Hand-over note after the customer visit

The customer sells home appliances and already has a charging and emptying dock. They need the machine that goes with it: a round robot vacuum cleaner that also mops, for flats with hard floors and short-pile carpet. They plan on 96,000 a year.

What they ask for:
- It turns on the spot between chair legs 380 mm apart and passes under furniture with 110 mm of clear height. Soft parts may reach further.
- No more than 3.6 kg with the water out.
- It travels at 0.25 m/s or faster, crosses door strips 8 mm high, and stops at stairs.
- It picks up loose dirt to within 25 mm of a room's corner.
- Suction of at least 2.5 kPa at the fan.
- At least 250 ml of dust and 250 ml of water. It must not leave a puddle when it stands still.
- Two hours on a charge, on hard floor at the quiet setting.
- It finds its way by day and in the dark. Any laser must be class 1 to IEC 60825-1.
- It notices furniture at a push of less than 5 N.
- The owner fills it, empties it and frees it of wound hair without tools.

The dock is fixed. The robot drives in nose first. Two spring contacts, 66 mm apart and 112 mm ahead of the robot's centre, touch its underside and give 24 V. The suction mouth, 34 mm wide and 10 mm long, is centred 55 mm behind the robot's centre. An infrared beacon guides the robot in.

It works indoors, among dust, hair, sand and spilt water.

Our shop has sheet metal, machining, die casting, plastic and rubber moulding, printing, painting and board assembly. Suppliers cover forgings, castings, extrusions, springs, wire parts, cut foam, motors, cells and electronics.

# The design

**Turning between chair legs**

The 380 mm gap settles the drive. I use two driven wheels on one axis and a caster in front, so the robot turns about the middle of that axis. The body is 325 mm across, and 330 mm over the rub strip. With the axis 6 mm behind the centre, the nose sweeps 2 × (165 + 6) = 342 mm. An axis 40 mm back would free room for the roller, but would sweep 410 mm and jam.

For finding its way I compare a camera with a turning laser range head. A camera could lie flush with the lid at 79 mm, but it sees little in the dark. The range head needs a turret, which brings the height to 96 mm. That still passes under 110 mm, so I take a bought class 1 head. It turns at 300 rpm on a thin ball bearing, driven by a round belt. Coils carry its power and light carries its data, so no contacts rub.

A round body leaves the corners dirty. With the strip against both walls, the corner is 165 × (√2 − 1) = 68 mm away. A side brush of 73 mm radius, set 96 mm out and 104 mm ahead, stands 92 mm from the corner and so ends 19 mm short of it. One brush would serve only one side, so there are two, turning inward to feed the roller. Three gear stages of 12 to 40 teeth bring a 6,000 rpm motor down to about 160 rpm. Two acetal fingers in each brush's hub snap 0.3 mm deep behind the round head of the drive's stem. I estimate that a pull of 17 N takes the brush off.

**Wheels that keep their grip**

I estimate 3.2 kg dry, or 31 N. The caster carries about 3 N of that, which leaves 14 N on each wheel. With a full tank, and 0.3 of the weight as drag from carpet, roller and mop, the wheels must push 10 N, or 0.17 N·m each on a 65 mm tyre. A 4 W motor at 6,500 rpm gives 5.9 mN·m. Four spur stages of 12 to 33 teeth make 57 to 1, and about two thirds of the torque survives them: 0.22 N·m, at up to 0.39 m/s. I hold the speed to 0.3 m/s. A single worm stage is simpler, but at 40 % efficiency it would leave 0.13 N·m.

Rigid wheels would hang in the air when a door strip lifts the belly. Each gear case is therefore a swing arm, 63 mm from pivot to axle, with the motor on the pivot axis. It drops 22°, or 63 × sin 22° = 24 mm. The spring stretches 18.8 mm at 0.79 N/mm above 6 N of initial tension, which makes 21 N. On a 25 mm horn that presses the wheel down with 21 × 25 / 63 = 8 N. This is less than the 14 N it carries, so on a level floor the arms rest on their upper stops and the body does not bob. At full drop the horn presses a switch that tells the processor the robot has been lifted.

Cases, covers and wheel housings are glass-filled PA6, because they carry the pins, bushes and stops. Most gears are acetal and the last one is PA6. The axle is 6 mm stainless steel in two sintered bushes.

**A roller that floats without leaking**

The dock's mouth fixes the bin just behind the roller. The roller is 40 mm across and 149 mm long, with two TPE chevron blades and two bristle strips in an extruded ABS tube. Bolted to the chassis, it would be forced into the pile wherever the wheels sink into carpet. It therefore hangs in a frame pivoted 40 mm ahead of its axis, free to go 1.5° down and 7° up, about 1 mm and 4.9 mm at the roller. A 6 W motor through 7.6 to 1 gives 0.04 N·m at 1,100 rpm, or 2 N at the blade tips.

The air must cross from this moving frame to the fixed bin. A sliding foam seal would drag and wear, so I use one fold of soft silicone, pressed by tongues into grooves at both ends. It resists the float: I estimate 3.6 N at the roller at 3° and 8 N at 7°, still to be tested.

From the bin the air passes mesh, foam and a HEPA cassette, then a duct to a bought 28 W blower rated at 3 kPa. A rubber boot leads it to six vents in the shell.

**Water behind the axle**

Bin and tank are one polycarbonate drawer that slides out to the rear, so one latch serves both and the lid stays free for the turret. The dust room is about 113 × 60 × 49 mm, near 320 ml after the lid's rim and the flap's seat. The tank holds about the same.

That water weighs 3.1 N and lies some 119 mm behind the axle. Its moment of 370 N·mm just outweighs the caster's 3 N × 118 mm = 354 N·mm, so the nose goes light. A small roller under the tank, 0.5 mm off the floor, catches the tail.

A wick would go on wetting the floor while the robot stands. I use a small pump, and a slit valve closes the tank when the drawer is out. Channels in the mop plate fork twice, so the way to each of the four holes is equally long.

**Touching, seeing, charging**

The bumper slides on three bushes in kite-shaped slots, 3.5 mm back and 2.2 mm to either side. Its two springs of 0.26 N/mm are compressed by 4 mm at rest. The switches are splayed by 30° and click after 1.8 mm, at 2 × 0.26 × 5.8 = 3.0 N for a blow on the nose.

The front cliff sensors look down 20 mm ahead of the caster's contact. At 0.3 m/s, a delay of 0.02 s uses 6 mm. Stopping in the other 14 mm takes 3.2 m/s², or 11 N with a full tank, which the drive has. The tyres need a grip of about 0.4 for it, as the caster takes part of the weight, and more in braking. That is to be tested on wet floors too.

On a hard floor I count 13.6 W: wheels 3.2, roller 3, brushes 1.4, fan 4, lidar 1.2, logic and pump 0.8. Four 18650 cells hold 14.4 V × 2.6 Ah = 37.4 Wh, and 85 % of that lasts 2.3 h. Three cells would last 1.75 h.

**Making and putting together**

At 96,000 a year, a single-cavity mould with a one-minute cycle runs 1,600 hours, so nearly all plastic pieces are moulded. That asks for even walls, mostly 1.8 to 3 mm, about 0.6° of draft and, in roller guard and mop plate, windows under the hooks through which the steel forms the barbs. The neck in the stem of each brush gear takes two slides. Skin and chassis are ABS. Bumper window, turret, lidar base and container are PC. Seals are pressed rubber, or die-cut foam and felt. The caster's stem is headed, the axles turned and the charging contacts stamped.

The chassis takes most of its modules from above: wheel arms under their housings, brush drives, roller module, hood, duct, fan, pump and main board. Bumper and top shell follow. The lidar and button leads are plugged in through a window in the deck before the lid snaps on. The main board has keyed sockets, and the leads to the rear run over the roller's hood between pegs. The battery lies behind a screwed door and meets spring pins.

**Check against the brief**

- Turning: met, 342 mm. Height: met, 96 mm.
- Mass: 3.2 kg by estimate, to be weighed.
- Speed: met, 0.3 m/s at rated load for the 0.25 asked.
- Door strips: caster fork, roller guard and mop have ramps starting at about 11, 10.4 and 9.5 mm. The heads of screws under the side brushes would hang only 7.1 mm above the floor, where a strip met at a slant may catch them. For an 8 mm strip that is a miss by 0.9 mm, so the brushes snap onto their drives without screws. This leaves the hubs lowest, at 7.1 + 2.4 = 9.5 mm. How hard the snap must hold is to be tested. Crossing 8 mm is to be tested.
- Stairs: to be tested. No sensor looks down at the rear, so the robot may only reverse over ground it has just covered.
- Corners: met in reach, 19 mm of the 25 allowed. How much dirt the brush brings back is to be tested.
- Suction: met by the fan's rating, 3 kPa against 2.5. At the floor it will be less.
- Dust and water: met, about 320 ml each, where 250 would do.
- Puddles: to be tested. A full tank stands some 60 mm above the drip holes and the pump's valves open that way, so the slit valve must hold back 0.6 kPa.
- Surroundings: not shown. Spilt water that is drawn in has only the filters between it and the fan. How to keep it out must be worked out, and the drives tested in sand and hair.
- Run time: 2.3 h by calculation, to be tested. On carpet at full suction I expect 40 minutes.
- Dark: met, as the head brings its own light. By day: to be tested in sunlight. Laser class: bought as class 1; the supplier's report to IEC 60825-1 is still needed.
- Push: met on the nose, with 3.0 N from the springs, which leaves 2 N of the 5 for friction and the switch levers. Flank blows add friction in the slots and are to be tested. The rear half has no bumper, so it feels no push in reverse. That stays open: it needs a sprung bumper with a switch there, unless the customer accepts reversing only over ground just covered. The turret has no switch either, so a rail 90 mm above the floor, over the laser's beam, can stop the robot unnoticed. That misses the brief, so the turret must give on springs and press a switch at less than 5 N. The room for this round the rotor has to be worked out, and may make the turret wider and push the button forward.
- Work without tools: met. Drawer, mop, caster, roller and side brushes come out by hand.
- Dock: contacts and port lie where it needs them. Two receivers at the front of the main board look for its beacon; homing is to be tested. Opening the flap by the dock's suction is to be tested.

The model that follows still has the rigid turret. I won't release it for tooling until that is changed, as it misses the brief and the change alters moulded pieces. The rear bumper and the guard against spilt water must be settled before then too.

design.py (build123d, millimetres) builds the pieces and their assembly, and ends with product, the parts list, where each made piece names the folder of its shop programs. Its other words: bodies: what moves as one, the first standing still; joins: how the copies of a body hold; joints: a tree, each at 0 in the pose drawn; stops: copies that meet at the end of a range; couples: gears, screws, belts and cables; followers: pushed along until they touch; rolls: how it runs on the floor; springs: their two ends; cables: drawn only; order: each copy with the way it comes from, and how far; show: about six seconds of the product at work; along: threaded on before the wire is fixed; slings: cloth or cord fast to two bodies; limbs: a latch, tab or flap that bends as part of its piece; yearly: how many are made in a year; spec: the ratings, loads, sizes and flows of such a product; drives: what moves each axis; tools: tool points with their payload. Part 1 of 5:

FILE: design.py
"""Round lidar robot vacuum cleaner with two side brushes, a roller and a mop. Forward is -y; its left side is +x."""

import math
from functools import cache

from build123d import *


DRAFT = 0.6  # degrees, on the moulded walls
WALL, THICK = 2.2, 3  # of the modules, and of chassis and shell
SIDES = (1, -1)  # left, right

# Skin
BODY_R = 162.5
CREST = (147.5, 79)  # radius and height of the ridge round the lid
HOLLOW = (140.5, 73.6)
HOLLOW_FOOT = (127, 68.5)
GAP_FRONT, GAP_REAR = -6, -2  # the gap between bumper and top shell
WINDOW_Z0, WINDOW_Z1 = 39.5, 69.5
BUMPER_SHOULDER, SHELL_SHOULDER = (156.5, 75.4, WINDOW_Z1), (156.5, 72.9, 62)  # radius and height of its middle, height of its foot
STRIP_R, STRIP_Z0, STRIP_END, STRIP_BLEND = 165, 21, -14, 1.5
LID_D, LID_Y, LID_Z0, LID_Z1 = 257, -12, 76, 79
TURRET = (0, -61)
TURRET_R, TURRET_TOP, COLLAR_R = 31.5, 96, 33.7
SLOT_Z0, SLOT_Z1, TURRET_POST = 80.5, 90, 2.2
SILL_R, COLLAR_Z = 32.5, 77.5  # the rounded sill under the slot, and the floor of the shadow gap round it
DISC_D, DISC_T = 59, 0.5
BUTTON, BUTTON_D = (0, -113), 33
BRUSH = (96, -104)
BRUSH_ARM = [(12, 15.6), (17, 14.6), (30, 10.7), (73, 1.6)]  # radius and height along an arm's top
ARM_W, ARM_T = 4, 1.6
BRUSH_POSE = {1: 0, -1: 229}

# Screws
PILOT, CLEAR = 2.3, 3.2  # for 2.9 thread-forming screws
SMALL_PILOT, SMALL_CLEAR = 1.75, 2.4  # for 2.2 thread-forming screws
BOSS, SMALL_BOSS = 6.2, 4.8

# Chassis
FLOOR_Z0, FLOOR_Z1, FLOOR_R, RAMP = 10, 13, 146, 0.8  # the underside rises by RAMP beyond FLOOR_R
NOSE_R, RIM_Z = 156, 25
CURB_Z, SEAT_Z = 15.5, 13.2  # modules stand on curbs; screw heads from below bear at SEAT_Z
DISH_R0, DISH_R1, DISH_Z0, DISH_Z1 = 16, 36, 17.2, 19.7
SHELL_POSTS = [(s * x, y) for x, y in ((49, -115), (96, 36.5), (147, 18)) for s in SIDES] + [(75.5, 130), (-89, 121)]
POST_Z, WELL_Z = 62, 27
FENCE_Z, CROSS_Y, CROSS_Z = 34.5, -21, 40  # the wall round the floor, and the one ahead of the roller
RIB_T, LOW_RIB_Z, RIB_Z = 2, 17, 29
LOW_RIBS = [((41, -42), (89, -42)), ((41, -76), (89, -76)), ((56, -23), (56, -113)), ((41, -96), (74, -96)), ((20, -102), (56, -102))]
RIBS = [((-71, 66), (-79, 70)), ((-106, 79), (-122, 84)), ((-71, 80), (-78, 79)), ((-102, 86), (-112, 96)), ((-99, 41), (-99, 64)), ((-82, 44), (-112, 44)),
        ((71, 113), (95.5, 113)), ((71, 120), (84, 120)), ((100, 44), (139, 46)), ((128, 45), (128, 72)), ((21, -124), (44, -124)), ((-21, -124), (-44, -124))]
HOOD = [(CROSS_Y - 2.6, CROSS_Z), (-15.8, CROSS_Z), (-6.5, 52.3), (39.5, 52.3)]  # y and z along the underside of the roller's hood
HOOD_X0, HOOD_X1, HOOD_SCREWS = -84, 72.5, [(17, -27.5), (-17, -27.5), (-62, -26)]
BATTERY_X, BATTERY_Y0, BATTERY_Y1, BATTERY_Z, PACK_H = 38.5, -95, -26, 33.5, 19.4
BATTERY_Y = (BATTERY_Y0 + BATTERY_Y1) / 2
DOOR_Z, DOOR_SCREWS = 12, [(s * 45.5, BATTERY_Y) for s in SIDES]
PIN_BLOCK, PIN_BLOCK_W, PIN_BLOCK_D, PIN_BLOCK_Z = (0, -33), 14, 6, 39.5
BATTERY_PINS, PIN_BLOCK_SCREWS = [(x, PIN_BLOCK[1]) for x in (-3, 0, 3)], [(s * 10.5, PIN_BLOCK[1]) for s in SIDES]  # plus, thermistor, minus
BOARD_X, BOARD_Y0, BOARD_Y1, BOARD_Z, BOARD_T = 41, -134, -46, 43, 1.6
COVER_X, COVER_Y0, COVER_Y1, COVER_Z = 33, -124, -58, 54.5
BOARD_SCREWS = [(s * x, y) for x, y in ((26, -64), (15, -116)) for s in SIDES]
SOCKETS = {  # on the main board: the rear ones lie flat and open to the rear, the others stand upright
    "roller": (26, -50), "fan": (15.5, -50), "battery": (0, -51), "main switch": (-12.7, -51), "pump": (-22, -50), "container": (-29.5, -49.3),
    "lidar": (36.7, -99), "button": (36.7, -84), "speaker": (-36.7, -82), "infrared": (0, -130), "contacts": (-16, -130),
    **{f"{side} {name}": (s * x, y) for s, side in zip(SIDES, ("left", "right"))
       for name, x, y in (("drop", 36.7, -50.5), ("wheel", 37.3, -62), ("brush", 37.3, -73), ("cliff", 36.7, -116), ("bump", 31.7, -127.7))}}
DOCK_EYES = [(s * 24, -130.5) for s in SIDES]  # receivers for the dock's beacon, on the main board
CONTACTS, CONTACT_L, CONTACT_W, CONTACT_T, CONTACT_TAB = [(s * 33, -112) for s in SIDES], 17, 12, 0.5, 3.5
TERMINAL_W, TERMINAL_H, TERMINAL_SLIT = 2.8, 10, 1.4  # a contact's blade takes a 2.8 x 0.5 push-on receptacle, DIN 46244
CLIFFS = [(42, -132, 0), (-42, -132, 180), (126, -54, 90), (-126, -54, 90)]  # x, y, the way to its screw
CLIFF_EAR, EAR_Z = 11, 20.5
SPEAKER, SPEAKER_D = (-72.5, -59), 28
ROCKER, ROCKER_Z, ROCKER_PANEL = (-118, 56), 15.3, 1.8

# Top shell
DECK_R, DECK_Z0, DECK_Z1, ROOF_Z = 119.5, 70.8, 74.4, 66.3
TURRET_Z, TURRET_EAR, TURRET_RIB_R = 72.4, 1.4, 28.3
HOOKS, HOOK_W, BARB, LID_CATCH_Z = [(s * 92, LID_Y + t * 60) for s in SIDES for t in SIDES], 8, 0.7, 66.5
VENT_X0, VENT_X1, VENT_ZS, VENT_H = 86.5, 105.5, [33.5 + 4.8 * k for k in range(6)], 3.2
PLUG_WINDOW = (32.5, 54, -109, -77)  # in the deck, over the sockets of lidar and button
LID_RING_D, LID_RIB_T, LID_RIB_PITCH = 208, 1.5, 16
DECK_RIB_XS, DECK_RIB_YS = range(-60, 61, 20), (42, 57, 72, 87)
KEY_BOARD_Z, KEY_SCREWS = 62.9, [(s * 11, BUTTON[1]) for s in SIDES]
KEY_H, KEY_TRAVEL, KEY_PLAY, KEY_GUIDE_Z, KEY_WELL_Z, KEY_LAMPS = 5, 0.25, 0.4, 75.5, 73.5, ((-3, 6), (3, 6))

# Bumper
BUMPER_TRAVEL, BUMPER_SWAY, LEDGE_Z = 3.5, 2.2, 37.3
BUMPER_WALL_R0, BUMPER_WALL_R1 = 158.2, 160.4
WELL_R, WELL_TOP, WELL_ANGLES = 154.3, 65.5, (-83, -52, -17, 17, 52, 83)  # degrees from straight ahead
EYE_R, EYE_Z, EYE_W, EYE_H, EYE_ANGLES = 151.5, 55, 18, 16, (-60, -34, 0, 34, 60)
GUIDES, GUIDE_D, GUIDE_Z, GUIDE_H = [(0, -148), (141, -48), (-141, -48)], 6, 37.1, 4.2
BUMPER_SPRING_X, BUMPER_SPRING_Y0, BUMPER_SPRING_Y1, BUMPER_SPRING_Z = 24, -153, -137, 38.4
BUMPER_SPRING_D, BUMPER_SPRING_WIRE = 6.5, 0.45
BUMP_SWITCH, BUMP_SWITCH_Z, BUMP_SPLAY, BUMP_REACH = (66, -123), 35.5, 30, 18  # each switch looks outward by BUMP_SPLAY degrees, and has a long lever

# Microswitch 13 x 6 with lever
SWITCH_PINS, SWITCH_HINGE, SWITCH_REACH, SWITCH_LIFT, SWITCH_T = 6.5, (-5.4, 5.3), 10.8, 12.5, 5.8
SWITCH_TURN = 9  # of its lever; it clicks at 5 degrees

# Gears
MODULE, PINION_TEETH, WHEEL_TEETH, SHIFT, BACKLASH = 0.7, 12, 33, 0.3, 0.1
STAGE = MODULE * (PINION_TEETH + WHEEL_TEETH) / 2
GEAR_Z, GEAR_W, GEAR_STEP, CLUSTER_L = 2.7, 3, 3.5, 8.5
PIN_D, PIN_SEAT, PIN_FLOOR, ARM_PIN_L, SHORT_PIN_L = 2, 1.98, 1.1, 18, 12  # the gears' pins stand in blind holes at both ends
LAST_PIN_LIFT, ARM_PIN_PLAY = 2, 0.5  # an arm's last pin stands higher, so that it reaches well into the cover; the room over the arm's pins
MOTOR_SCREW = 8

# Wheel modules
WHEEL_D, WHEEL_W, HUB_D, LUGS, AXLE_Y = 65, 20, 50, 24, 6
ARM_L, ARM_X, ARM_R, ARM_DROP = 4 * STAGE, 93, 16, 22
PIVOT_Y, PIVOT_Z = AXLE_Y - ARM_L, WHEEL_D / 2
CASE_H, COVER_T, SLEEVE_D, TRUNNION_D = 18.6, 2, 31.4, 10
CASE_SCREWS = [(x, s * 14.2) for x in (STAGE / 2, ARM_L - STAGE / 2) for s in SIDES]
WHEEL_Z, HUB_Z, AXLE_END = 21.5, 26.2, 35.5  # along the axle, from the gear case's inner face
AXLE_D, JOURNAL_D, JOURNAL_Z0, JOURNAL_Z1, AXLE_FLAT, AXLE_HEX, AXLE_TAP = 5.97, 3.97, 3, 9.2, 2.4, 5, 8
OUTPUT_Z, OUTPUT_W = GEAR_Z + 3 * GEAR_STEP, 5
HORN_EDGE, HORN_EYE, HORN_TOP = 3, 25, 29
EYE_X, EYE_D, HOOK_BAR, HOOK_ROOM_H = -2.4, 2.4, 1.6, 7  # the spring's hook goes through the eye and round the bar behind it
WHEEL_MOTOR_L, ROLLER_MOTOR_L, TAB_R = 32.6, 37.8, 9.5
ARM_BAY, WHEEL_BAY = (92.5, 116.3, -74, 24), (113.3, 136, -33.2, 40)  # x0, x1, y0, y1 inside the housing
ARM_ROOF_Z, GUARD_TOP = 52.3, 65.5
WHEEL_SCREWS = [(108.6, 28.7), (121, -69), (140.7, -8)]
SPRING_X, SPRING_POST_Y, SPRING_D, SPRING_WIRE = 95, 14, 7.5, 1
SPRING_Y0, SPRING_Y1 = PIVOT_Y + EYE_X + 0.3, SPRING_POST_Y + 3.7  # inside its hooks: in the horn's eye, and behind the post
DROP_SWITCH = (106, -37.8)

# Caster
CASTER, CASTER_WELL_R, CASTER_ROOF_Z, CASTER_TOP = (0, -118), 19.5, 30, 41.5
CASTER_D, CASTER_W, TRAIL, STEM_D, FORK_Z = 20, 13, 6, 5, 22
STEM_HEAD_D, STEM_HEAD_Z, STEM_GROOVE_D, STEM_GROOVE, STEM_TOP = 8, (20.4, FORK_Z - 0.1), 4, (39.3, 40.6), 42
STEM_BARB, STEM_BARB_Z = 0.4, 39.7
RUNNER = [(-18, 12.3), (-0.5, 3)]  # y and z along the fork's cheeks, which lift the nose onto a sill
TAIL_Y, TAIL_D, TAIL_W, TAIL_Z = 147, 16, 18, 8.5  # the roller under the tank, 0.5 clear of a level floor

# Side brush drives
SIDE_MODULE, SIDE_TEETH = 0.5, 40
SIDE_STAGE = SIDE_MODULE * (PINION_TEETH + SIDE_TEETH) / 2
SIDE_WAY = {1: 165, -1: 15}  # from the brush to its motor
SIDE_R, SIDE_TOP, SIDE_GEAR_Z, SIDE_STEP = 13.3, 32.8, 22.1, 3
SIDE_EARS, SIDE_SCREWS = [(26, s * 16.5) for s in SIDES], [(SIDE_STAGE / 2, s * 12.5) for s in SIDES]
FLAT_MOTOR_SCREW, SIDE_MOTOR_L, HEX_AF, BRUSH_HUB_Z = 8.5, 19.5, 6, 9.5
BRUSH_STEM_Z, BRUSH_HEAD = 11.7, [(0, 9.8), (2.5, 9.8), (2.95, 10.25), (2.95, 10.5), (2.6, 10.85), (2.6, 12), (0, 12)]  # the end of the stem's hexagon; radius and height along its head and neck
FINGER_ROOT, BRUSH_FINGER = 14.2, [(3.05, 14.4), (3, 11.6), (2.65, 11.1), (2.65, 10.82), (3.05, 10.42), (3.3, 10.2), (3.8, 10.2), (3.85, 14.4)]  # y and z round a finger of the brush's hub

# Roller module
ROLLER_Y, ROLLER_D, CORE_D, CHEVRON = 8, 40, 21, 12
ROLLER_Z = ROLLER_D / 2
CORE_BORE, CORE_BORE_R, ROLLER_PIN_D, ROLLER_PIN_L = 10, 1, 3, 10
T_SLOT, T_PLAY = [(6.9, 2.6), (8.5, 2.6), (8.5, 1.1)], 0.15  # radius and half width, from a slot's floor to its neck
ROLLER_X0, ROLLER_X1 = -79.5, 69.5
HOUSING_X0, HOUSING_X1, HOUSING_R, HOUSING_T, HOUSING_Z0 = -85, 74, 21.5, 2.4, 6
HOUSING_SCREW_R, HOUSING_SCREW_ANGLES, HOUSING_PILOT = 25.5, (35, 108), 8.3
FRAME_Y, FRAME_Z, FRAME_DROP, FRAME_LIFT, FRAME_STOP_X = -32, 21, 1.5, 7, -20
ROLLER_BAY = (-89.7, 89.7, -20.5, 37.6)
THROAT_X, THROAT_H, THROAT_R, THROAT_WAY, THROAT_RIM = 28, 17, 24, 35, 2.5  # the throat's seat lies THROAT_R from the roller's axis
INLET_Z0, INLET_Z1, INLET_Y, INLET_T, INLET_RIM, INLET_GASKET_T = 31, 45, 38, 2.2, 3.5, 3.5  # the hood's frame, which the container's inlet meets
BELLOWS_T, FOLD, FOLD_SKIN = 0.8, [(32.3, 33), (27.5, 48)], [(33, 31.9), (27.2, 49)]  # its flanges; y and z of the fold's lower and upper edge, inside and outside
FOLD_X, FOLD_R = 32, 6
GROOVE_LAND, GROOVE_W, GROOVE_H, SEAT_RIM = 0.9, 1, 2, 4  # round throat and inlet, for the bellows' tongues
TONGUE_H, TONGUE_GRIP, SLOT_WEB_XS, SLOT_WEB = 1.4, 0.1, (-22, 0, 22), 2
TRAIN_ANGLES, DRIVE_H, SQUARE = (125, 170, 125), 11.6, 6
GUARD_Z, GUARD_HOOK_XS, GUARD_CATCH_Z, GUARD_END = 3.6, (-58, 48), 21, 35.6
GUARD_RAMP, GUARD_STEP = [(-19.8, 10.4), (-8.5, GUARD_Z)], [(-14.3, 11), (-7, HOUSING_Z0)]  # y and z along the underside and the top of its nose
WIRE_XS, WIRE_D, WIRE_SPAN, WIRE_BEND, WIRE_LEG, WIRE_GAP = (-33, 23), 1.2, 36, 1.4, 3.8, (14.5, 4.4)  # the gap in blades and bristles: from what radius, and how wide
SCRAPER_Y, SCRAPER_T, SCRAPER_H = 27.6, 1, 5.8
CHEEK_T, BLOCK_SCREW = 2.5, 6.5

# Lidar
LIDAR_Z, LIDAR_SCREW_R, BEARING_Z, ROTOR_Z, ROTOR_R = 57, 38.5, 62, 73.5, 27.5
BELT_Z, BELT_D, BELT_BIG, BELT_SMALL, BELT_SPAN, BELT_WAY = 66.5, 1.5, 50, 12, 54.2, 135
BEAM_Z, LASER_Z, LASER_SCREWS, LENSES = 85.5, 80, [(s * 12, -4) for s in SIDES], ((-10, 6), (9, 8))
VANES, VANE_R, LIDAR_MOTOR_L = 15, 22.9, 12.3
ROTOR_SCREWS, ROTOR_SOCKETS = [(s * 16.3, -12.3) for s in SIDES], {"coil": (-4.5, -12.3), "laser head": (5.5, -12.3)}

# Container, fan and water
BIN_X, WING_X, BIN_Y, BIN_Z1, BIN_WALL, BIN_LID_T, DIVIDER_Y = 68.5, 82, 40.2, 63.8, 1.8, 2, 102.5  # on the right the tank reaches out to WING_X
BAY_X, BAY_WING_X, BAY_Y, BAY_FLOOR_Y, BAY_TOP, BAY_PLAY, BAY_PEG_Z = BIN_X + 0.1, WING_X + 0.1, HOOD[3][0] + 0.6, 127, 66, 0.15, 22
LATCH_X, LATCH_Y, LATCH_TIP, LATCH_TURN, LATCH_STOP = 9, 134, 155.5, 6, (151, BIN_Z1 - 2)
FILTER_X, FILTER_TOP, FILTER_RIM, MESH_T, HEPA_T = 46, 59.8, 3, 1, 15
FOAM_T, FOAM_ROOM, FILTER_GASKET_T = 4, 3, 6  # foam as it is before it is squeezed in
LID_RIM, LID_LIP, LID_TABS, LID_TAB_W, LID_TAB_L = 4.4, 1.4, (-41, 41), 18, 7  # rim and sealing lip lie so far inside the container's outline
OUTLET = (56, 90, 19, 32)  # y0, y1, z0, z1
INLET_STUDS, INLET_FLAP_T = [(50.3, x) for x in (-20, 0, 20)], 0.8  # z and x
EMPTY_PORT, FLAP_STUDS, FLAP_T, FLAP_CURL, FLAP_SEAT_Z = (-17, 17, 50, 60), [(x, 47) for x in (-13, 0, 13)], 2, 0.9, 15.2
FILLER, FINGER_WELL, VALVE_X, VALVE_Z, VALVE_D = (48, 120), [(30, 120), (21, 120)], -75, 19, 6
BAY_PEGS = [(1, 47), (1, 108), (-1, 70), (-1, 97)]  # side and y
FAN, FAN_R, FAN_Z, FAN_EAR_R, FAN_EAR_ANGLES, FAN_POST_Z, FAN_INLET = (103, 73), 31, 38, 37, (-25, 88, 225), 36, 24
FAN_OUTLET = (-FAN_R, -FAN_R + 18, 36, 16)  # x0, x1, y of the mouth, height
DUCT = [(69.4, 52), (92, 52), (118.5, 62), (118.5, 84), (92, 94), (69.4, 94)]
DUCT_TOP, DUCT_SCREWS = 36.5, [(101, 52.8), (101, 93.2)]
GROMMET_H, SPACER_FLANGE = 8, 0.5
EXHAUST_WAY, EXHAUST_R, EXHAUST_COLLAR, BOOT_T, BOOT_BEAD = 53, 156.5, (30, 61, -13.5, 13.5), 1.5, 0.5  # the boot's collar on the vents: z0, z1, and from side to side
PUMP, PUMP_EAR, PUMP_PORT, NIPPLE_D = (-92, 76), 16, 5, 3.6
HOSE_D, HOSE_BORE, HOSE_BEND, HOSE_Z = 5, 3, 11, 61.5
PORT, PORT_SCREW, DRIP = (VALVE_X, 95.5), (-75.5, 88), (-101, 97)
BIN_SWITCH, BIN_SWITCH_Z = (-74.2, 53), 20
MOP_Y, MOP_Z, MOP_T, MOP_CATCH_Z, MOP_HOOKS = 64, 4, 2.2, 17.5, [(s * x, y) for x, y in ((92, 106), (121.5, 73)) for s in SIDES]
MOP_RAMP, MOP_NOTCH = (9.5, 0.6), 14  # the height and the slope of its front edge; half the width of the notch for the tail roller
CHANNEL_W, CHANNEL_Z0, CHANNEL_Z1, CHANNEL_ROW, DRIP_PITCH, CHANNEL_COVER_T = 1.6, 6.5, 8.1, 4, 56, 0.5


# Outlines and features that the pieces share

def polar(radius, angle, about=(0, 0)):
    return about[0] + radius * math.cos(math.radians(angle)), about[1] + radius * math.sin(math.radians(angle))


def lean(height):
    """How far a drafted wall leans over that height."""
    return height * math.tan(math.radians(DRAFT))


def oblong(x0, x1, y0, y1, radius=0.0, grow=0.0):
    with BuildSketch() as sketch:
        with Locations(((x0 + x1) / 2, (y0 + y1) / 2)):
            Rectangle(abs(x1 - x0) + 2 * grow, abs(y1 - y0) + 2 * grow)
        if radius:
            fillet(sketch.vertices(), radius)
    return sketch.sketch


def centred(at, length, width, radius=0.0):
    return oblong(at[0] - length / 2, at[0] + length / 2, at[1] - width / 2, at[1] + width / 2, radius)


def outline(points, radius=0.0, grow=0.0):
    """A polygon, its corners rounded, or grown all round."""
    if sum(a[0] * b[1] - b[0] * a[1] for a, b in zip(points, [*points[1:], points[0]])) < 0:
        points = points[::-1]
    with BuildSketch() as sketch:
        Polygon(*points, align=None)
        if radius:
            fillet(sketch.vertices(), radius)
        if grow:
            offset(amount=grow)
    return sketch.sketch


def stadium(a, b, radius):
    with BuildSketch() as sketch:
        with Locations(((a[0] + b[0]) / 2, (a[1] + b[1]) / 2)):
            SlotCenterToCenter(math.dist(a, b), 2 * radius, rotation=math.degrees(math.atan2(b[1] - a[1], b[0] - a[0])))
    return sketch.sketch


def rib(a, b, z0, z1, thickness=RIB_T):
    way = math.degrees(math.atan2(b[1] - a[1], b[0] - a[0]))
    return Pos(*a) * Rot(0, 0, way) * drafted(oblong(-0.5, math.dist(a, b) + 0.5, -thickness / 2, thickness / 2), z0, z1)


def hexagon(across_flats):
    return outline([polar(across_flats / math.sqrt(3), 60 * k) for k in range(6)])


def d_hole(diameter, flat):
    with BuildSketch() as sketch:
        Circle(diameter / 2)
        split(bisect_by=Plane.XZ.offset(-flat))
    return sketch.sketch


def slab(sketch, z0, z1):
    """A straight extrusion."""
    return Solid.extrude(Pos(0, 0, z0) * sketch.face(), (0, 0, z1 - z0))


def drafted(sketch, z0, z1, draft=DRAFT):
    """An extrusion that has the sketch's size at z0 and narrows toward z1."""
    solid = Solid.extrude_taper(sketch.face(), (0, 0, abs(z1 - z0)), draft)
    return Pos(0, 0, z0) * (solid if z1 > z0 else solid.mirror(Plane.XY))


def lofted(*sections):
    """Straight from each section to the next."""
    return Solid.make_loft([section.face().outer_wire() for section in sections], ruled=True)


def rod(at, diameter, z0, z1):
    return Solid.make_cylinder(diameter / 2, abs(z1 - z0), Plane((at[0], at[1], min(z0, z1))))


def peg(at, diameter, z0, z1, drafts=1):
    """A round boss or core that has its diameter at z0 and narrows toward z1."""
    height = abs(z1 - z0)
    return Solid.make_cone(diameter / 2, diameter / 2 - drafts * lean(height), height, Plane((at[0], at[1], z0), z_dir=(0, 0, z1 - z0)))


def turned(profile, at=(0, 0)):
    """A profile of (radius, z) revolved; a pair of points in it is an arc through the first to the second."""
    with BuildPart() as part:
        with BuildSketch(Plane.XZ):
            with BuildLine():
                here = profile[0]
                for step in [*profile[1:], profile[0]]:
                    if isinstance(step[0], tuple):
                        ThreePointArc(here, *step)
                        here = step[1]
                    else:
                        Line(here, step)
                        here = step
            make_face()
        revolve(axis=Axis.Z)
    return Pos(*at) * part.solid()


def bore(at, diameter, mouth, end, lead=0.3):
    """A straight hole with a lead-in chamfer at its mouth."""
    r, way = diameter / 2, math.copysign(lead, end - mouth)
    return turned([(0, mouth), (r + lead, mouth), (r, mouth + way), (r, end), (0, end)], at)


def pilot(at, diameter, mouth, end):
    """The drafted hole of a thread-forming screw, with a lead-in."""
    r, way = diameter / 2, math.copysign(0.3, end - mouth)
    return turned([(0, mouth), (r + 0.3, mouth), (r, mouth + way), (r - lean(abs(end - mouth)), end), (0, end)], at)


def seat(diameter, root, tip):
    """A spigot that centres on a straight band at its root; the rest is drafted and has a lead-in."""
    r, way = diameter / 2, math.copysign(1, tip - root)
    return turned([(0, root), (r, root), (r, root + 2.8 * way), (r - 0.2, tip - way / 2), (r - 0.6, tip), (0, tip)])


def spigot(at, diameter, root, tip, lead=0.3):
    """A straight pin with a lead-in chamfer at its tip."""
    r, way = diameter / 2, math.copysign(lead, tip - root)
    return turned([(0, root), (r, root), (r, tip - way), (r - lead, tip), (0, tip)], at)


def along_x(solid):
    """Turns what was drawn on (y, z) and extruded along x into its place."""
    return Plane.YZ.location * solid


def along_y(solid):
    """Turns what was drawn on (z, x) and extruded along y into its place."""
    return Plane.ZX.location * solid


def across(points, x0=-200, x1=200):
    """A section of (y, z) points, drawn out from side to side."""
    return along_x(slab(outline(points), x0, x1))


def handed(solid, side):
    return solid if side > 0 else solid.mirror(Plane.YZ)


def cut(*tools):
    add(list(tools), mode=Mode.SUBTRACT)


def snap_hook(root, catch, width, thickness, lets_go=False):
    """An arm on x = -thickness to 0 whose barb points to +x and bears at the height of catch: squarely, or on a ramp of 45 degrees that a pull lets go."""
    way, slack = math.copysign(1, catch - root), lean(abs(catch - root))
    foot, crest = (catch - way * 0.1, catch + way * (BARB - 0.1)) if lets_go else (catch, catch)
    section = [(root, -thickness - 2 * slack), (root, 0), (foot, 0), (crest, BARB), (crest + way * 0.4, BARB), (crest + way * 2.1, -0.3), (crest + way * 2.1, -thickness + 0.1)]
    return along_y(slab(outline(section), -width, width)) & drafted(centred((0, 0), 8, width), root, crest + way * 3)


def hook_window(catch, width, past):
    """The room of the steel that reaches up to a hook's barb through the plate that the hook stands on."""
    return drafted(oblong(-lean(catch) - 0.02, 1.6, -width / 2 - 0.2, width / 2 + 0.2), 0, catch + past)


def catch_rib(root, catch, width):
    """What a hook's barb bears on."""
    return drafted(oblong(0.1, 1.9, -width / 2, width / 2), root, catch)


@cache
def teeth(module, count, shift):
    """A spur gear of 20 degrees with a tooth on +x."""
    pressure, pitch = math.radians(20), module * count / 2
    base, tip, root = pitch * math.cos(pressure), pitch + module * (0.9 + shift), pitch - module * (1.25 - shift)
    involute = lambda angle: math.tan(angle) - angle
    half = lambda r: math.degrees((math.pi / 2 + 2 * shift * math.tan(pressure) - BACKLASH / module / 2) / count + involute(pressure) - involute(math.acos(min(base / r, 1))))
    foot = base if base > root + 0.1 else root
    flank = foot, foot + 0.4 * (tip - foot), tip
    with BuildLine() as tooth:
        for side in SIDES:
            ThreePointArc(*[polar(r, side * half(r)) for r in flank])
            if foot > root:
                Line(polar(root, side * half(foot)), polar(foot, side * half(foot)))
        Line(polar(tip, -half(tip)), polar(tip, half(tip)))
        Line(polar(root, half(foot)), polar(root, 360 / count - half(foot)))
    return Face(Wire([edge.rotate(Axis.Z, 360 * k / count) for k in range(count) for edge in tooth.edges()]))


def meshed(angle, count, other_count, way):
    """The angle of the gear that lies toward way from a gear at angle, so that their teeth mesh."""
    return (way + 180 + 180 / other_count + (way - angle) * count / other_count) % 360


# Places that follow from the sizes

SHELL_R = BODY_R - lean(WINDOW_Z1 - RIM_Z)
ON_RIM = lambda angle: Rot(0, 0, angle - 90)  # +x points outward, at that angle from straight ahead
BUMPER_WELLS = [polar(WELL_R, angle - 90) for angle in WELL_ANGLES]
FAN_POSTS = [polar(FAN_EAR_R, angle, FAN) for angle in FAN_EAR_ANGLES]
LIDAR_SCREWS = [polar(LIDAR_SCREW_R, 45 + 90 * k) for k in range(4)]
LIDAR_MOTOR = polar(BELT_SPAN, BELT_WAY)
PUMP_SCREWS = [(PUMP[0], PUMP[1] + s * PUMP_EAR) for s in SIDES]
ARM = {s: Plane((s * ARM_X, PIVOT_Y, PIVOT_Z), x_dir=(0, 1, 0), z_dir=(s, 0, 0)).location for s in SIDES}
SIDE_DRIVE = {s: Pos(s * BRUSH[0], BRUSH[1]) * Rot(0, 0, SIDE_WAY[s]) for s in SIDES}
SIDE_POSTS = [tuple((SIDE_DRIVE[s] * Pos(*ear)).position)[:2] for s in SIDES for ear in SIDE_EARS]
ROLLER_AT = lambda x: Plane((x, ROLLER_Y, ROLLER_Z), x_dir=(0, 1, 0), z_dir=(1, 0, 0)).location
IDLER = polar(MODULE * WHEEL_TEETH, TRAIN_ANGLES[0])
ROLLER_CLUSTER = polar(STAGE, TRAIN_ANGLES[1], IDLER)
ROLLER_MOTOR = polar(STAGE, TRAIN_ANGLES[2], ROLLER_CLUSTER)
ROLLER_MOTOR_WAY = TRAIN_ANGLES[2] - 90
ROLLER_MOTOR_SCREWS = [polar(s * MOTOR_SCREW, ROLLER_MOTOR_WAY, ROLLER_MOTOR) for s in SIDES]
DRIVE_SCREWS = [polar(16, 75), polar(17.5, 86, IDLER), polar(16, 235, ROLLER_CLUSTER)]
HOUSING_SCREWS = [polar(HOUSING_SCREW_R, angle) for angle in HOUSING_SCREW_ANGLES]
FRAME_PIVOT = (FRAME_Y - ROLLER_Y, FRAME_Z - ROLLER_Z)
BLOCKS = [Pos(HOUSING_X1 - 2.3, FRAME_Y), Pos(HOUSING_X0 + 2.3, FRAME_Y) * Rot(0, 0, 180)]
BLOCK_SCREWS = [tuple((block * Pos(-BLOCK_SCREW, 0)).position)[:2] for block in BLOCKS]
SUNK_SCREWS = [(s * x, y) for s in SIDES for x, y in WHEEL_SCREWS] + BLOCK_SCREWS + DUCT_SCREWS + [PORT_SCREW]
BUMP_SEATS = [Pos(s * BUMP_SWITCH[0], BUMP_SWITCH[1], BUMP_SWITCH_Z) * Rot(0, 0, 180 + s * BUMP_SPLAY) for s in SIDES]
BUMP_SWITCHES = [BUMP_SEATS[0], BUMP_SEATS[1] * Pos(0, 0, SWITCH_T) * Rot(0, 180, 0)]
DROP_SWITCHES = [Pos(DROP_SWITCH[0], DROP_SWITCH[1], ARM_ROOF_Z) * Rot(0, 0, 180), Pos(-DROP_SWITCH[0], DROP_SWITCH[1], ARM_ROOF_Z + SWITCH_T) * Rot(180, 0, 0)]
BIN_SWITCH_AT = Pos(*BIN_SWITCH, BIN_SWITCH_Z) * Rot(0, 0, -90)
PEDESTALS = [*BUMP_SEATS, BIN_SWITCH_AT]
EXHAUST = Plane((0, 0, 0), x_dir=(0, 0, 1), z_dir=(*polar(1, EXHAUST_WAY), 0)).location
ON_SIDE = lambda x: Plane.YZ.offset(x).location
ON_FRONT = lambda y: Plane.ZX.offset(y).location
LID_HOOKS = [Pos(x, y) * Rot(0, 0, 0 if x > 0 else 180) for x, y in HOOKS]
MOP_CLIPS = [Pos(x, y) * Rot(0, 0, 180 if x > 0 else 0) for x, y in MOP_HOOKS]
ramp = lambda radius: FLOOR_Z0 + RAMP * (radius - FLOOR_R)
bin_side = lambda z: BIN_X - lean(BIN_Z1 - z)
on_throat = lambda along, off=0.0: polar(along, THROAT_WAY + 90, polar(THROAT_R + off, THROAT_WAY, (ROLLER_Y, ROLLER_Z)))  # y and z on the throat's seat
SEAT_TOP = on_throat(THROAT_H / 2 + THROAT_RIM)[1]
INLET_LEAN = lean(HOOD[3][1] - (INLET_Z0 + INLET_Z1) / 2)
VALVE_Y = DIVIDER_Y + lean(BIN_Z1 - VALVE_Z)


def switch_pins():
    return [spigot((s * SWITCH_PINS / 2, 0), 1.94, -0.5, 4) for s in SIDES]


# Chassis

def ahead_of(y, z0, z1):
    """All that lies ahead of y; its face leans back toward z0."""
    return drafted(oblong(-200, 200, -200, y), z0, z1)


def brush_dish(side, lift=0.0):
    """The hollow in the underside that a side brush turns in."""
    return turned([(0, 5), (DISH_R1, 5), (DISH_R1, FLOOR_Z0 + lift), (DISH_R0, DISH_Z0 + lift), (0, DISH_Z0 + lift)], (side * BRUSH[0], BRUSH[1]))


def battery_outline(grow, radius):
    return oblong(-BATTERY_X, BATTERY_X, BATTERY_Y0, BATTERY_Y1, radius, grow)


def bay_walls():
    spans = [(BAY_X, BAY_Y, 139.5), (-BAY_X, BAY_Y, DIVIDER_Y - 1), (-BAY_WING_X, DIVIDER_Y - 4, 131.5)]
    with BuildPart() as walls:
        add([drafted(oblong(x, x + math.copysign(3.2, x), y0, y1), FLOOR_Z1 - 1, BAY_TOP) for x, y0, y1 in spans])
        add([peg((s * (bin_side(BAY_PEG_Z) + BAY_PLAY + 1.4), y), 3, FLOOR_Z1 - 1, BAY_PEG_Z) for s, y in BAY_PEGS])  # these keep the container against its seals
        cut(drafted(oblong(60, 80, DUCT[0][1] - 0.8, DUCT[-1][1] + 0.8), BAY_TOP + 1, CURB_Z),  # for the duct
            drafted(oblong(60, 80, DUCT[-1][1] - 1, FAN[1] + FAN_OUTLET[2] + 5), BAY_TOP + 1, FENCE_Z),  # for the exhaust boot
            drafted(centred((-BAY_X, BIN_SWITCH[1]), 12, 16.6), BAY_TOP + 1, BIN_SWITCH_Z))  # for the container's switch
    return walls.solids()


def stem_socket_pin():
    """The room of the caster's stem, up to the barbs that hold it."""
    r = STEM_D / 2 + 0.05
    return turned([(0, CASTER_ROOF_Z - 1), (r, CASTER_ROOF_Z - 1), (r, STEM_BARB_Z - 0.5), (r - STEM_BARB, STEM_BARB_Z), (0, STEM_BARB_Z)], CASTER)


def stem_fingers():
    """They snap into the groove of the caster's stem; a pull of 10 N takes the caster out."""
    r, root, z = STEM_D / 2 + 0.05, CASTER_ROOF_Z + THICK, STEM_BARB_Z
    ring = turned([(r, root), (r, z - 0.5), (r - STEM_BARB, z), (r - STEM_BARB, z + 0.4), (r + 0.1, z + 0.9), (r + 0.15, CASTER_TOP), (r + 1.15, CASTER_TOP), (r + 1.3, root)], CASTER)
    return (ring & drafted(centred(CASTER, 12, 2.8), root, CASTER_TOP + 1)).solids()


def arm_saddles():
    """They close the left wheel housing's slots from below, and carry the arm's pivot."""
    with BuildPart() as saddles:
        add(drafted(centred((ARM_BAY[0] - WALL / 2, PIVOT_Y), WALL, 25), FLOOR_Z1, 22))
        add(drafted(centred((ARM_BAY[1] + WALL / 2, PIVOT_Y), WALL, 8.6), FLOOR_Z1, 29.5))
        cut(along_x(rod((PIVOT_Y, PIVOT_Z), SLEEVE_D + 0.3, 85, 100)), along_x(rod((PIVOT_Y, PIVOT_Z), TRUNNION_D + 0.3, 110, 125)))
    return saddles.solids()


def fence():
    """The wall round the floor: low under the bumper and the fan, high elsewhere."""
    slope = lean(POST_Z - FLOOR_Z1)
    with BuildPart() as wall:
        add(turned([(FLOOR_R + 0.2, FLOOR_Z1 - 1), (FLOOR_R + 3.4, FLOOR_Z1 - 1), (FLOOR_R + 3.4 - slope, POST_Z), (FLOOR_R + 0.2 + slope, POST_Z)]))
        cut(ahead_of(0, POST_Z + 1, FENCE_Z), drafted(oblong(0, 200, 48, 200), POST_Z + 1, FENCE_Z), drafted(oblong(0, 200, 100, 200), POST_Z + 1, RIB_Z - 0.5),
            slab(oblong(-BAY_WING_X - 1.5, BAY_X + 1.5, 0, 200), 0, 70))
        cut(*[peg((s * BRUSH[0], BRUSH[1]), 35, FENCE_Z + 1, DISH_Z1 - 0.5) for s in SIDES])
    return wall.solids()


def make_chassis():
    foot, inner = FLOOR_Z1 - 1, lambda radius: ramp(radius) + 3.8
    with BuildPart() as chassis:
        add(turned([(0, FLOOR_Z0), (BODY_R, FLOOR_Z0), (BODY_R, RIM_Z), (159.3, RIM_Z), (159, RIM_Z + 3), (157.1, RIM_Z + 3), (157, inner(157)), (FLOOR_R - 1, FLOOR_Z1), (0, FLOOR_Z1)]))
        cut(ahead_of(GAP_REAR, 40, DISH_Z1))
        cut(drafted(oblong(-BAY_WING_X, BAY_X, 100, 200, grow=lean(30)), 40, FLOOR_Z1))
        add([brush_dish(s, DISH_Z1 - DISH_Z0) for s in SIDES])
        add([*bay_walls(), *fence(), *[drafted(oblong(x, math.copysign(BATTERY_X - 1, x), CROSS_Y - THICK - 1, CROSS_Y - 1), foot, CROSS_Z) for x in (HOOD_X0 + 1, HOOD_X1 - 1)]])
        add(rib((BAY_X + 2, FAN_POSTS[2][1]), (FAN_POSTS[2][0] - 3.5, FAN_POSTS[2][1]), foot, FAN_POST_Z - 0.5, 5))
        add([handed(rib(*ends, foot, LOW_RIB_Z), s) for ends in LOW_RIBS for s in SIDES] + [rib(*ends, foot, RIB_Z) for ends in RIBS])
        add(peg(PUMP, 30, foot, EAR_Z - 0.5) - peg(PUMP, 24.5, EAR_Z, foot - 1))  # the pump's cradle
        add(rod(SPEAKER, SPEAKER_D + 5, foot, FLOOR_Z1 + 2) - rod(SPEAKER, SPEAKER_D + 0.3, foot, CURB_Z))
        # Curbs for the wheel housings and the duct
        add([handed(slab(oblong(*bay, WALL, WALL), foot, CURB_Z), s) for bay in (ARM_BAY, WHEEL_BAY) for s in SIDES])
        add(slab(outline(DUCT, 2), foot, CURB_Z) - slab(outline(DUCT, grow=-WALL), foot, CURB_Z))
        add([handed(saddle, s) for saddle in arm_saddles() for s in SIDES])
        add([rod(at, 10.5, foot, CURB_Z) for at in SUNK_SCREWS] + [block * rod((0, 0), 6, foot, CURB_Z) for block in BLOCKS] + [rod(PORT, 6, foot, CURB_Z)])
        # Battery bay, caster well and the pocket of the main switch
        add([drafted(battery_outline(THICK, 4), foot, BATTERY_Z + THICK), slab(battery_outline(4.4, 5), foot, DOOR_Z + WALL)])
        add([rod(at, 13, foot, DOOR_Z + WALL) for at in DOOR_SCREWS] + [peg(at, BOSS, foot, 22) for at in DOOR_SCREWS])
        add([peg(CASTER, 2 * (CASTER_WELL_R + THICK), foot, CASTER_ROOF_Z + THICK), peg(CASTER, 9.5, CASTER_ROOF_Z, CASTER_TOP - 3.5)])
        add(drafted(centred(ROCKER, 26.4, 20.4, 3), foot, ROCKER_Z + ROCKER_PANEL))
        # Posts and bosses
        add([peg(at, 11, foot, POST_Z) for at in SHELL_POSTS])
        add([peg(at, 8.8, foot, FAN_POST_Z) for at in FAN_POSTS] + [peg(at, 8.8, foot, GUIDE_Z) for at in GUIDES])
        add([rib(polar(6.3, way, at), polar(-6.3, way, at), foot, GUIDE_Z) for at in GUIDES for way in (45, 135)])  # these carry the bumper wherever its slots stand
        add([peg(at, SMALL_BOSS, BATTERY_Z + 1, PIN_BLOCK_Z) for at in PIN_BLOCK_SCREWS])
        add([peg(at, BOSS + 0.6, BATTERY_Z + 1 if abs(at[0]) < BATTERY_X else foot, CROSS_Z) for at in HOOD_SCREWS])
        add([peg(at, BOSS, CASTER_ROOF_Z + 1, BOARD_Z) for at in BOARD_SCREWS] + [peg(at, BOSS + 0.4, foot, DISH_Z1) for at in SIDE_POSTS])
        small_bosses = [polar(CLIFF_EAR, way, (x, y)) for x, y, way in CLIFFS] + PUMP_SCREWS
        add([peg(at, SMALL_BOSS, foot, EAR_Z) for at in small_bosses] + [peg(DRIP, NIPPLE_D + 0.2, foot, 22)])
        add([place * drafted(centred((0, 1), 15, 8.6, 1.5), foot - place.position.Z, 0) for place in PEDESTALS])
        add([place * pin for place in PEDESTALS for pin in switch_pins()] + [clip * catch_rib(FLOOR_Z1, MOP_CATCH_Z, 8) for clip in MOP_CLIPS])
        for x in (s * BUMPER_SPRING_X for s in SIDES):  # seats of the bumper springs
            add(drafted(oblong(x - 5.7, x + 5.7, BUMPER_SPRING_Y1 - 4, BUMPER_SPRING_Y1 + 2.3), foot, 42) - drafted(oblong(x - 3.8, x + 3.8, -150, BUMPER_SPRING_Y1 + lean(4.6)), 43, FLOOR_Z1))
        # The underside
        cut(turned([(0, 0), (170, 0), (170, ramp(170)), (FLOOR_R, FLOOR_Z0), (0, FLOOR_Z0)]))
        cut(ahead_of(GAP_REAR - lean(40 - DISH_Z1), DISH_Z1, 0) - rod((0, 0), 2 * NOSE_R, -1, 41))
        cut(*[brush_dish(s) for s in SIDES])
        cut(drafted(battery_outline(0, 2), FLOOR_Z0, BATTERY_Z), peg(CASTER, 2 * CASTER_WELL_R, FLOOR_Z0, CASTER_ROOF_Z), drafted(centred(ROCKER, 22.4, 16.4, 1), FLOOR_Z0, ROCKER_Z))
        cut(slab(battery_outline(1.8, 3), 9, DOOR_Z), *[rod(at, 9.4, 9, DOOR_Z) for at in DOOR_SCREWS], slab(oblong(DOOR_SCREWS[1][0], DOOR_SCREWS[0][0], BATTERY_Y - 4, BATTERY_Y + 4), 9, DOOR_Z))
        cut(*[peg(at, 7.2, 9, POST_Z - WALL) for at in SHELL_POSTS], *[peg(at, 5.2, 9, WELL_Z) for at in FAN_POSTS + GUIDES], *[peg(at, 6.5, 9, SEAT_Z) for at in SUNK_SCREWS])
        cut(peg(HOOD_SCREWS[2], 4, 9, BATTERY_Z - 1))
        cut(*[place * drafted(centred((0, 1), 11, 4.6, 0.6), 9 - place.position.Z, -WALL) for place in PEDESTALS])
        # Openings
        cut(*[handed(drafted(oblong(*bay, 1), CURB_Z + 1, 5), s) for bay in (ARM_BAY, WHEEL_BAY) for s in SIDES], drafted(oblong(*ROLLER_BAY, 1), CURB_Z + 1, 5))
        cut(drafted(oblong(-BAY_WING_X, BAY_X, BAY_FLOOR_Y, 200), FLOOR_Z1 + 0.5, 5), slab(oblong(*EMPTY_PORT, 3, 3.5), 9, FLOOR_Z1 + 1), *[peg(at, 8.2, 22, 5) for at in BUMPER_WELLS])
        cut(*[Pos(x, y) * Rot(0, 0, way) * slab(centred((0, 0), 12.4, 6, 1), 9, FLOOR_Z1) for x, y, way in CLIFFS],
            *[slab(centred((x + s * (CONTACT_L / 2 - 0.15), y), 1.9, CONTACT_W + 0.4), 9, FLOOR_Z1) for x, y in CONTACTS for s in SIDES],
            *[clip * slab(oblong(-2.5, 0.1, -3.4, 3.4), 9, FLOOR_Z1) for clip in MOP_CLIPS], slab(centred(ROCKER, 19.2, 12.9), 9, 20))
        cut(slab(centred(PIN_BLOCK, PIN_BLOCK_W + 0.3, PIN_BLOCK_D + 0.3, 1), BATTERY_Z - 1, BOARD_Z), *[pilot(at, SMALL_PILOT, PIN_BLOCK_Z, BATTERY_Z + 0.8) for at in PIN_BLOCK_SCREWS])
        cut(*[rod(polar(r, 360 * k / n, SPEAKER), 3, 9, CURB_Z) for r, n in ((0, 1), (5, 6), (10, 12)) for k in range(n)])  # the speaker's grille
        # Holes
        cut(*[rod(at, CLEAR, 9, POST_Z) for at in SHELL_POSTS], *[rod(at, CLEAR, 9, CURB_Z) for at in SUNK_SCREWS],
            *[pilot(at, PILOT, FAN_POST_Z, WELL_Z - 1) for at in FAN_POSTS], *[pilot(at, PILOT, GUIDE_Z, WELL_Z - 1) for at in GUIDES],
            *[pilot(at, PILOT, BOARD_Z, BATTERY_Z + 1.5) for at in BOARD_SCREWS], *[pilot(at, SMALL_PILOT, CROSS_Z, BATTERY_Z + 1.2) for at in HOOD_SCREWS],
            *[pilot(at, PILOT, DISH_Z1, FLOOR_Z1) + peg(at, 3.2, 9, FLOOR_Z1) for at in SIDE_POSTS],
            *[pilot(at, PILOT, DOOR_Z, 23) for at in DOOR_SCREWS], *[pilot(at, SMALL_PILOT, EAR_Z, FLOOR_Z1) for at in small_bosses],
            *[block * bore((0, 0), 2.6, CURB_Z, FLOOR_Z1 - 0.5) for block in BLOCKS], *[rod((s * BRUSH[0], BRUSH[1]), 12.2, 9, 25) for s in SIDES],
            bore(PORT, 2.6, CURB_Z, FLOOR_Z1 - 0.5), bore(CASTER, STEM_D + 0.1, CASTER_ROOF_Z, 45), rod(DRIP, 1.6, 9, 25))
        cut(drafted(centred(CASTER, 12, 4.6), CASTER_TOP + 1, CASTER_ROOF_Z + THICK))
        add(stem_fingers())
    return chassis.part


def hood_ledges():
    """The room under the hood's two ears."""
    return [drafted(oblong(s * (BAY_X - 3.4), s * (BAY_X + 3), HOOD[3][0] - 0.5, HOOD[3][0] + 7.4), HOOD[3][1] - 5, BAY_TOP) for s in SIDES]


def inlet_outline(grow=0.0):
    """On (z, x)."""
    return oblong(INLET_Z0, INLET_Z1, -THROAT_X, THROAT_X, 2 + grow, grow)


def hood_window():
    return along_y(drafted(inlet_outline(), INLET_Y + 1, INLET_Y - INLET_T - 0.5))


def groove_round(z0, z1, y0, y1, grow):
    """Round an opening of the throat's width."""
    edge = lambda off: along_y(slab(oblong(z0, z1, -THROAT_X, THROAT_X, 2 + off, off), y0, y1))
    return edge(GROOVE_LAND + GROOVE_W + grow) - edge(GROOVE_LAND - grow)


def inlet_slots(y0=INLET_Y - INLET_T - 0.5, y1=INLET_Y + 1, grow=0.0):
    """Through the hood's frame, for the bellows' rear tongues. The gasket covers them."""
    webs = [slab(centred((x, INLET_Y), SLOT_WEB + 4 * grow, 20), 0, 60) for x in SLOT_WEB_XS]
    return (groove_round(INLET_Z0, INLET_Z1, y0, y1, grow) - webs).solids()


def make_roller_hood():
    """Bridges the floating roller: it carries the leads, is the roller's upper stop and the front wall of the container's bay, and holds the bellows' rear end."""
    t, lift = 2.8, math.radians(FRAME_LIFT)
    (y0, z0), (y1, _), (y2, z2), (y3, _) = HOOD
    stop_z = FRAME_Z + (ROLLER_Y - FRAME_Y) * math.sin(lift) + (ROLLER_Z - FRAME_Z) * math.cos(lift) + HOUSING_R + HOUSING_T
    motor = (TURRET[0] + LIDAR_MOTOR[0], TURRET[1] + LIDAR_MOTOR[1])
    with BuildPart() as hood:
        add(along_x(slab(outline([*HOOD, (y3, z2 + t), (y2 - 1.4, z2 + t), (y1 - 1.9, z0 + 2), (y0, z0 + 2)]), -90, 90)) & drafted(oblong(HOOD_X0, HOOD_X1, -50, 50), z0, 60))
        add([slab(stadium(at, (at[0], y0 + 2), 3.8), z0, z0 + 2) for at in HOOD_SCREWS])
        add(drafted(oblong(-BAY_X - 3, BAY_X + 3, y3 - t - 0.2, y3 - 0.05), z2 + 1, DECK_Z0 - 0.1))
        add([slab(oblong(s * (BAY_X - 3), s * (BAY_X + 2.6), y3 - 1, y3 + 7), BAY_TOP, BAY_TOP + t) for s in SIDES])  # these lie on the bay's walls
        add([rib((x, y2 + 2), (x, y3 - 2), z2 + 1, z2 + t + 2) for x in (-20, 20)] + [peg((FRAME_STOP_X, ROLLER_Y), 5, z2, stop_z)])
        add([peg((s * (x + way * 3.5), y - way * 3.5), 2.6, z2 + t, z2 + t + 7) for s in SIDES for x, y in ((45, 6), (62, 20)) for way in SIDES])  # guides for the leads
        half, low = THROAT_X + INLET_RIM + 4.5, INLET_Z0 - INLET_RIM - 1.5
        add(drafted(oblong(-half, half, INLET_Y - INLET_T, INLET_Y), z2, low))  # the frame between bellows and container, and its gussets
        gusset = across([(INLET_Y - 1, z2), (INLET_Y - 9, z2), (INLET_Y - INLET_T - 1, low + 1), (INLET_Y - 1, low + 1)])
        add([gusset & drafted(oblong(s * (half - 2.2), s * (half - 0.3), 0, 50), z2, low) for s in SIDES])
        cut(hood_window(), *inlet_slots(), *[drafted(centred((x, y3), LID_TAB_W + 2, 10), DECK_Z0, BIN_Z1 - 0.8) for x in LID_TABS])  # and room for the dust lid's tabs
        cut(*hood_ledges(), drafted(oblong(31, 90, -50, -14.5), 60, 35), peg(motor, 28, 60, 35), *[rod(at, SMALL_CLEAR, 35, 45) for at in HOOD_SCREWS])
    return hood.part

def make_board_cover():
    t, board_top = 2.2, BOARD_Z + BOARD_T
    plan = lambda grow: oblong(-COVER_X, COVER_X, COVER_Y0, COVER_Y1, 5 + grow, grow)
    with BuildPart() as cover:
        add(drafted(plan(0), COVER_Z - 5, COVER_Z))
        cut(drafted(plan(-2), COVER_Z - 5, COVER_Z - t))
        add([peg(at, 9.8, COVER_Z, board_top, 2.5) for at in BOARD_SCREWS])
        cut(*[peg(at, 6.5, COVER_Z, board_top + 1.8, 2.5) for at in BOARD_SCREWS], *[rod(at, CLEAR, 40, 50) for at in BOARD_SCREWS])
    return cover.part


def make_battery_door():
    with BuildPart() as door:
        add([slab(battery_outline(1.6, 2.8), FLOOR_Z0, DOOR_Z), *[rod(at, 9, FLOOR_Z0, DOOR_Z) for at in DOOR_SCREWS]])
        add(slab(oblong(DOOR_SCREWS[1][0], DOOR_SCREWS[0][0], BATTERY_Y - 3.8, BATTERY_Y + 3.8), FLOOR_Z0, DOOR_Z))
        add([slab(centred((x, BATTERY_Y), 1.2, 60), DOOR_Z, DOOR_Z + 2) for x in (-28, -9, 9, 28)])  # the pack lies on these ribs
        cut(*[bore(at, CLEAR, FLOOR_Z0, DOOR_Z, 1.3) for at in DOOR_SCREWS])
    return door.part


def make_contact(folded=True):
    """A charging pad; its two tabs pass through the floor and are folded over it, and a blade stays upright for the lead."""
    t, high = CONTACT_T, FLOOR_Z1 - FLOOR_Z0
    with BuildPart() as contact:
        with BuildSketch(Plane.XZ):
            if folded:
                with Locations((0, high / 2)):
                    RectangleRounded(CONTACT_L, high + 2 * t, 2 * t)
                    RectangleRounded(CONTACT_L - 2 * t, high, t, mode=Mode.SUBTRACT)
                with Locations((0, high)):
                    Rectangle(CONTACT_L - 2 * CONTACT_TAB, 2, mode=Mode.SUBTRACT)
            else:
                top = high - t + math.pi * 0.75 * t + CONTACT_TAB - 2 * t
                with Locations((0, top)):
                    RectangleRounded(CONTACT_L, 2 * (top + t), 2 * t)
                    RectangleRounded(CONTACT_L - 2 * t, 2 * top, t, mode=Mode.SUBTRACT)
                    Rectangle(2 * CONTACT_L, 2 * top + 2, align=(Align.CENTER, Align.MIN), mode=Mode.SUBTRACT)
        extrude(amount=CONTACT_W / 2, both=True)
        cut(slab(oblong(0, CONTACT_L, CONTACT_W / 2 - TERMINAL_W - TERMINAL_SLIT, CONTACT_W), 3 * t, TERMINAL_H))
        add(slab(oblong(CONTACT_L / 2 - t, CONTACT_L / 2, CONTACT_W / 2 - TERMINAL_W, CONTACT_W / 2), 3 * t, TERMINAL_H))
    return contact.part


# Top shell, lid, button and turret

def rim_profile(r, z, foot):
    """The ridge and the hollow, from the shoulder's foot inward and back along the underside."""
    return [(SHELL_R, foot), ((r, z), (CREST[0] + 0.4, CREST[1])), (CREST[0] - 0.4, CREST[1] - 0.1), (HOLLOW, HOLLOW_FOOT), (100, HOLLOW_FOOT[1]),
            (100, ROOF_Z), (HOLLOW_FOOT[0], ROOF_Z), ((142.2, 71.1), (147.8, 75.8)), ((r - 1.9, z - 2.3), (SHELL_R - THICK - 0.2, foot))]


@cache
def under_rim(r, z, foot):
    """What lies below the middle of the rim's wall."""
    return turned([(0, 0), (SHELL_R - 1.5, 0), (SHELL_R - 1.5, foot), (r - 0.8, z - 1), (148, 77.5), (140, 72), (0, 72)])


def shell_core():
    """The room under the top shell's rim, and the container's opening."""
    return turned([(0, 0), (0, ROOF_Z), *rim_profile(*SHELL_SHOULDER)[6:], (BODY_R - THICK, RIM_Z), (BODY_R - THICK, 0)]) + bay_mouth()


def bay_mouth():
    return drafted(oblong(-WING_X, BIN_X, 128, 175, grow=1), RIM_Z - 1, ROOF_Z)


def vents():
    return [along_y(drafted(oblong(z - VENT_H / 2, z + VENT_H / 2, VENT_X0, VENT_X1, 1.4, 0.15), 142, 112)) for z in VENT_ZS]


def make_top_shell():
    lidar_screws = [(TURRET[0] + x, TURRET[1] + y) for x, y in LIDAR_SCREWS]
    with BuildPart() as shell:
        add(turned([(BODY_R, RIM_Z), *rim_profile(*SHELL_SHOULDER), (BODY_R - THICK, RIM_Z)]))
        cut(ahead_of(GAP_REAR + lean(CREST[1] + 1 - RIM_Z) / 2, CREST[1] + 1, RIM_Z - 1))
        add(peg((0, LID_Y), 2 * DECK_R, ROOF_Z, DECK_Z1))  # the deck under the lid
        cut(peg((0, LID_Y), 2 * (DECK_R - THICK), ROOF_Z - 1, DECK_Z0), rod(TURRET, 2 * LIDAR_SCREW_R + 8, TURRET_Z, 80))
        cut(bay_mouth(), *vents(), slab(oblong(-21, 21, BUTTON[1] - 27, BUTTON[1] + 23), KEY_WELL_Z, 80), drafted(oblong(*PLUG_WINDOW, 3), DECK_Z1 + 1, DECK_Z0 - 1))
        add(slab(oblong(-8, 8, LATCH_TIP + 0.3, LATCH_TIP + 4), ROOF_Z, 74) & under_rim(*SHELL_SHOULDER))  # the container's latch catches here
        tops = [DECK_Z1 - 1 if math.dist(at, (0, LID_Y)) < DECK_R else 76.8 for at in SHELL_POSTS]
        add([peg(at, BOSS + 0.2, top, POST_Z) & under_rim(*SHELL_SHOULDER) for at, top in zip(SHELL_POSTS, tops)])
        add([peg(at, SMALL_BOSS + 0.3, DECK_Z0, LIDAR_Z + 2) for at in lidar_screws] + [peg(at, SMALL_BOSS, DECK_Z0, KEY_BOARD_Z + BOARD_T) for at in KEY_SCREWS])
        add([rod(BUTTON, 8, KEY_WELL_Z, KEY_GUIDE_Z), *[hook * catch_rib(DECK_Z0, LID_CATCH_Z, HOOK_W + 2) for hook in LID_HOOKS]])
        chord = lambda off: math.sqrt((DECK_R - 2) ** 2 - off**2)  # ribs that hold the container down
        add([rib((-x, y), (x, y), DECK_Z0, ROOF_Z) for y in DECK_RIB_YS for x in [chord(y - LID_Y) if y > 50 else 60]])
        add([rib((x, DECK_RIB_YS[0]), (x, LID_Y + chord(x)), DECK_Z0, ROOF_Z) for x in DECK_RIB_XS])
        cut(rod(TURRET, 2 * ROTOR_R + 4, DECK_Z0 - 1, 80), bore(BUTTON, 4.3, KEY_GUIDE_Z, 65), *[Pos(*BUTTON) * rod(at, 3, DECK_Z0 - 1, 80) for at in KEY_LAMPS])
        cut(*[hook * slab(oblong(-2.5, 0.1, -HOOK_W / 2 - 0.3, HOOK_W / 2 + 0.3), DECK_Z0, 80) for hook in LID_HOOKS])
        cut(*[pilot(at, PILOT, POST_Z, top - 0.5 if top < DECK_Z1 else 75) for at, top in zip(SHELL_POSTS, tops)])
        cut(*[pilot(at, SMALL_PILOT, mouth, end) for at in lidar_screws for mouth, end in ((LIDAR_Z + 2, 64.5), (TURRET_Z, 66.5))])  # the lidar's screws from below, the turret's from above
        cut(*[pilot(at, SMALL_PILOT, KEY_BOARD_Z + BOARD_T, DECK_Z0 + 0.7) for at in KEY_SCREWS])
    return shell.part


def make_lid():
    with BuildPart() as lid:
        with BuildSketch(Plane.XY.offset(LID_Z0)):
            with Locations((0, LID_Y)):
                Circle(LID_D / 2)
        extrude(amount=LID_Z1 - LID_Z0)
        chamfer(lid.edges().filter_by(GeomType.CIRCLE), 0.6)
        with BuildSketch(Plane.XY.offset(LID_Z0)):  # a grid of ribs that stands on the deck
            with Locations((0, LID_Y)):
                Circle(LID_D / 2)
                Circle(LID_RING_D / 2 - LID_RIB_T, mode=Mode.SUBTRACT)
                with GridLocations(LID_RIB_PITCH, 0, 12, 1):
                    Rectangle(LID_RIB_T, LID_RING_D)
                with GridLocations(0, LID_RIB_PITCH, 1, 12):
                    Rectangle(LID_RING_D, LID_RIB_T)
                Circle(LID_RING_D / 2, mode=Mode.INTERSECT)
            cut(oblong(-35, 35, -140, TURRET[1] + 37))  # room for the turret's ears and the button
        extrude(amount=DECK_Z1 - LID_Z0)
        add([hook * snap_hook(LID_Z0, LID_CATCH_Z, HOOK_W, 1.1) for hook in LID_HOOKS])
        cut(rod(TURRET, 2 * COLLAR_R + 0.6, 70, 80), rod(BUTTON, BUTTON_D + 0.5, 70, 80))
    return lid.part
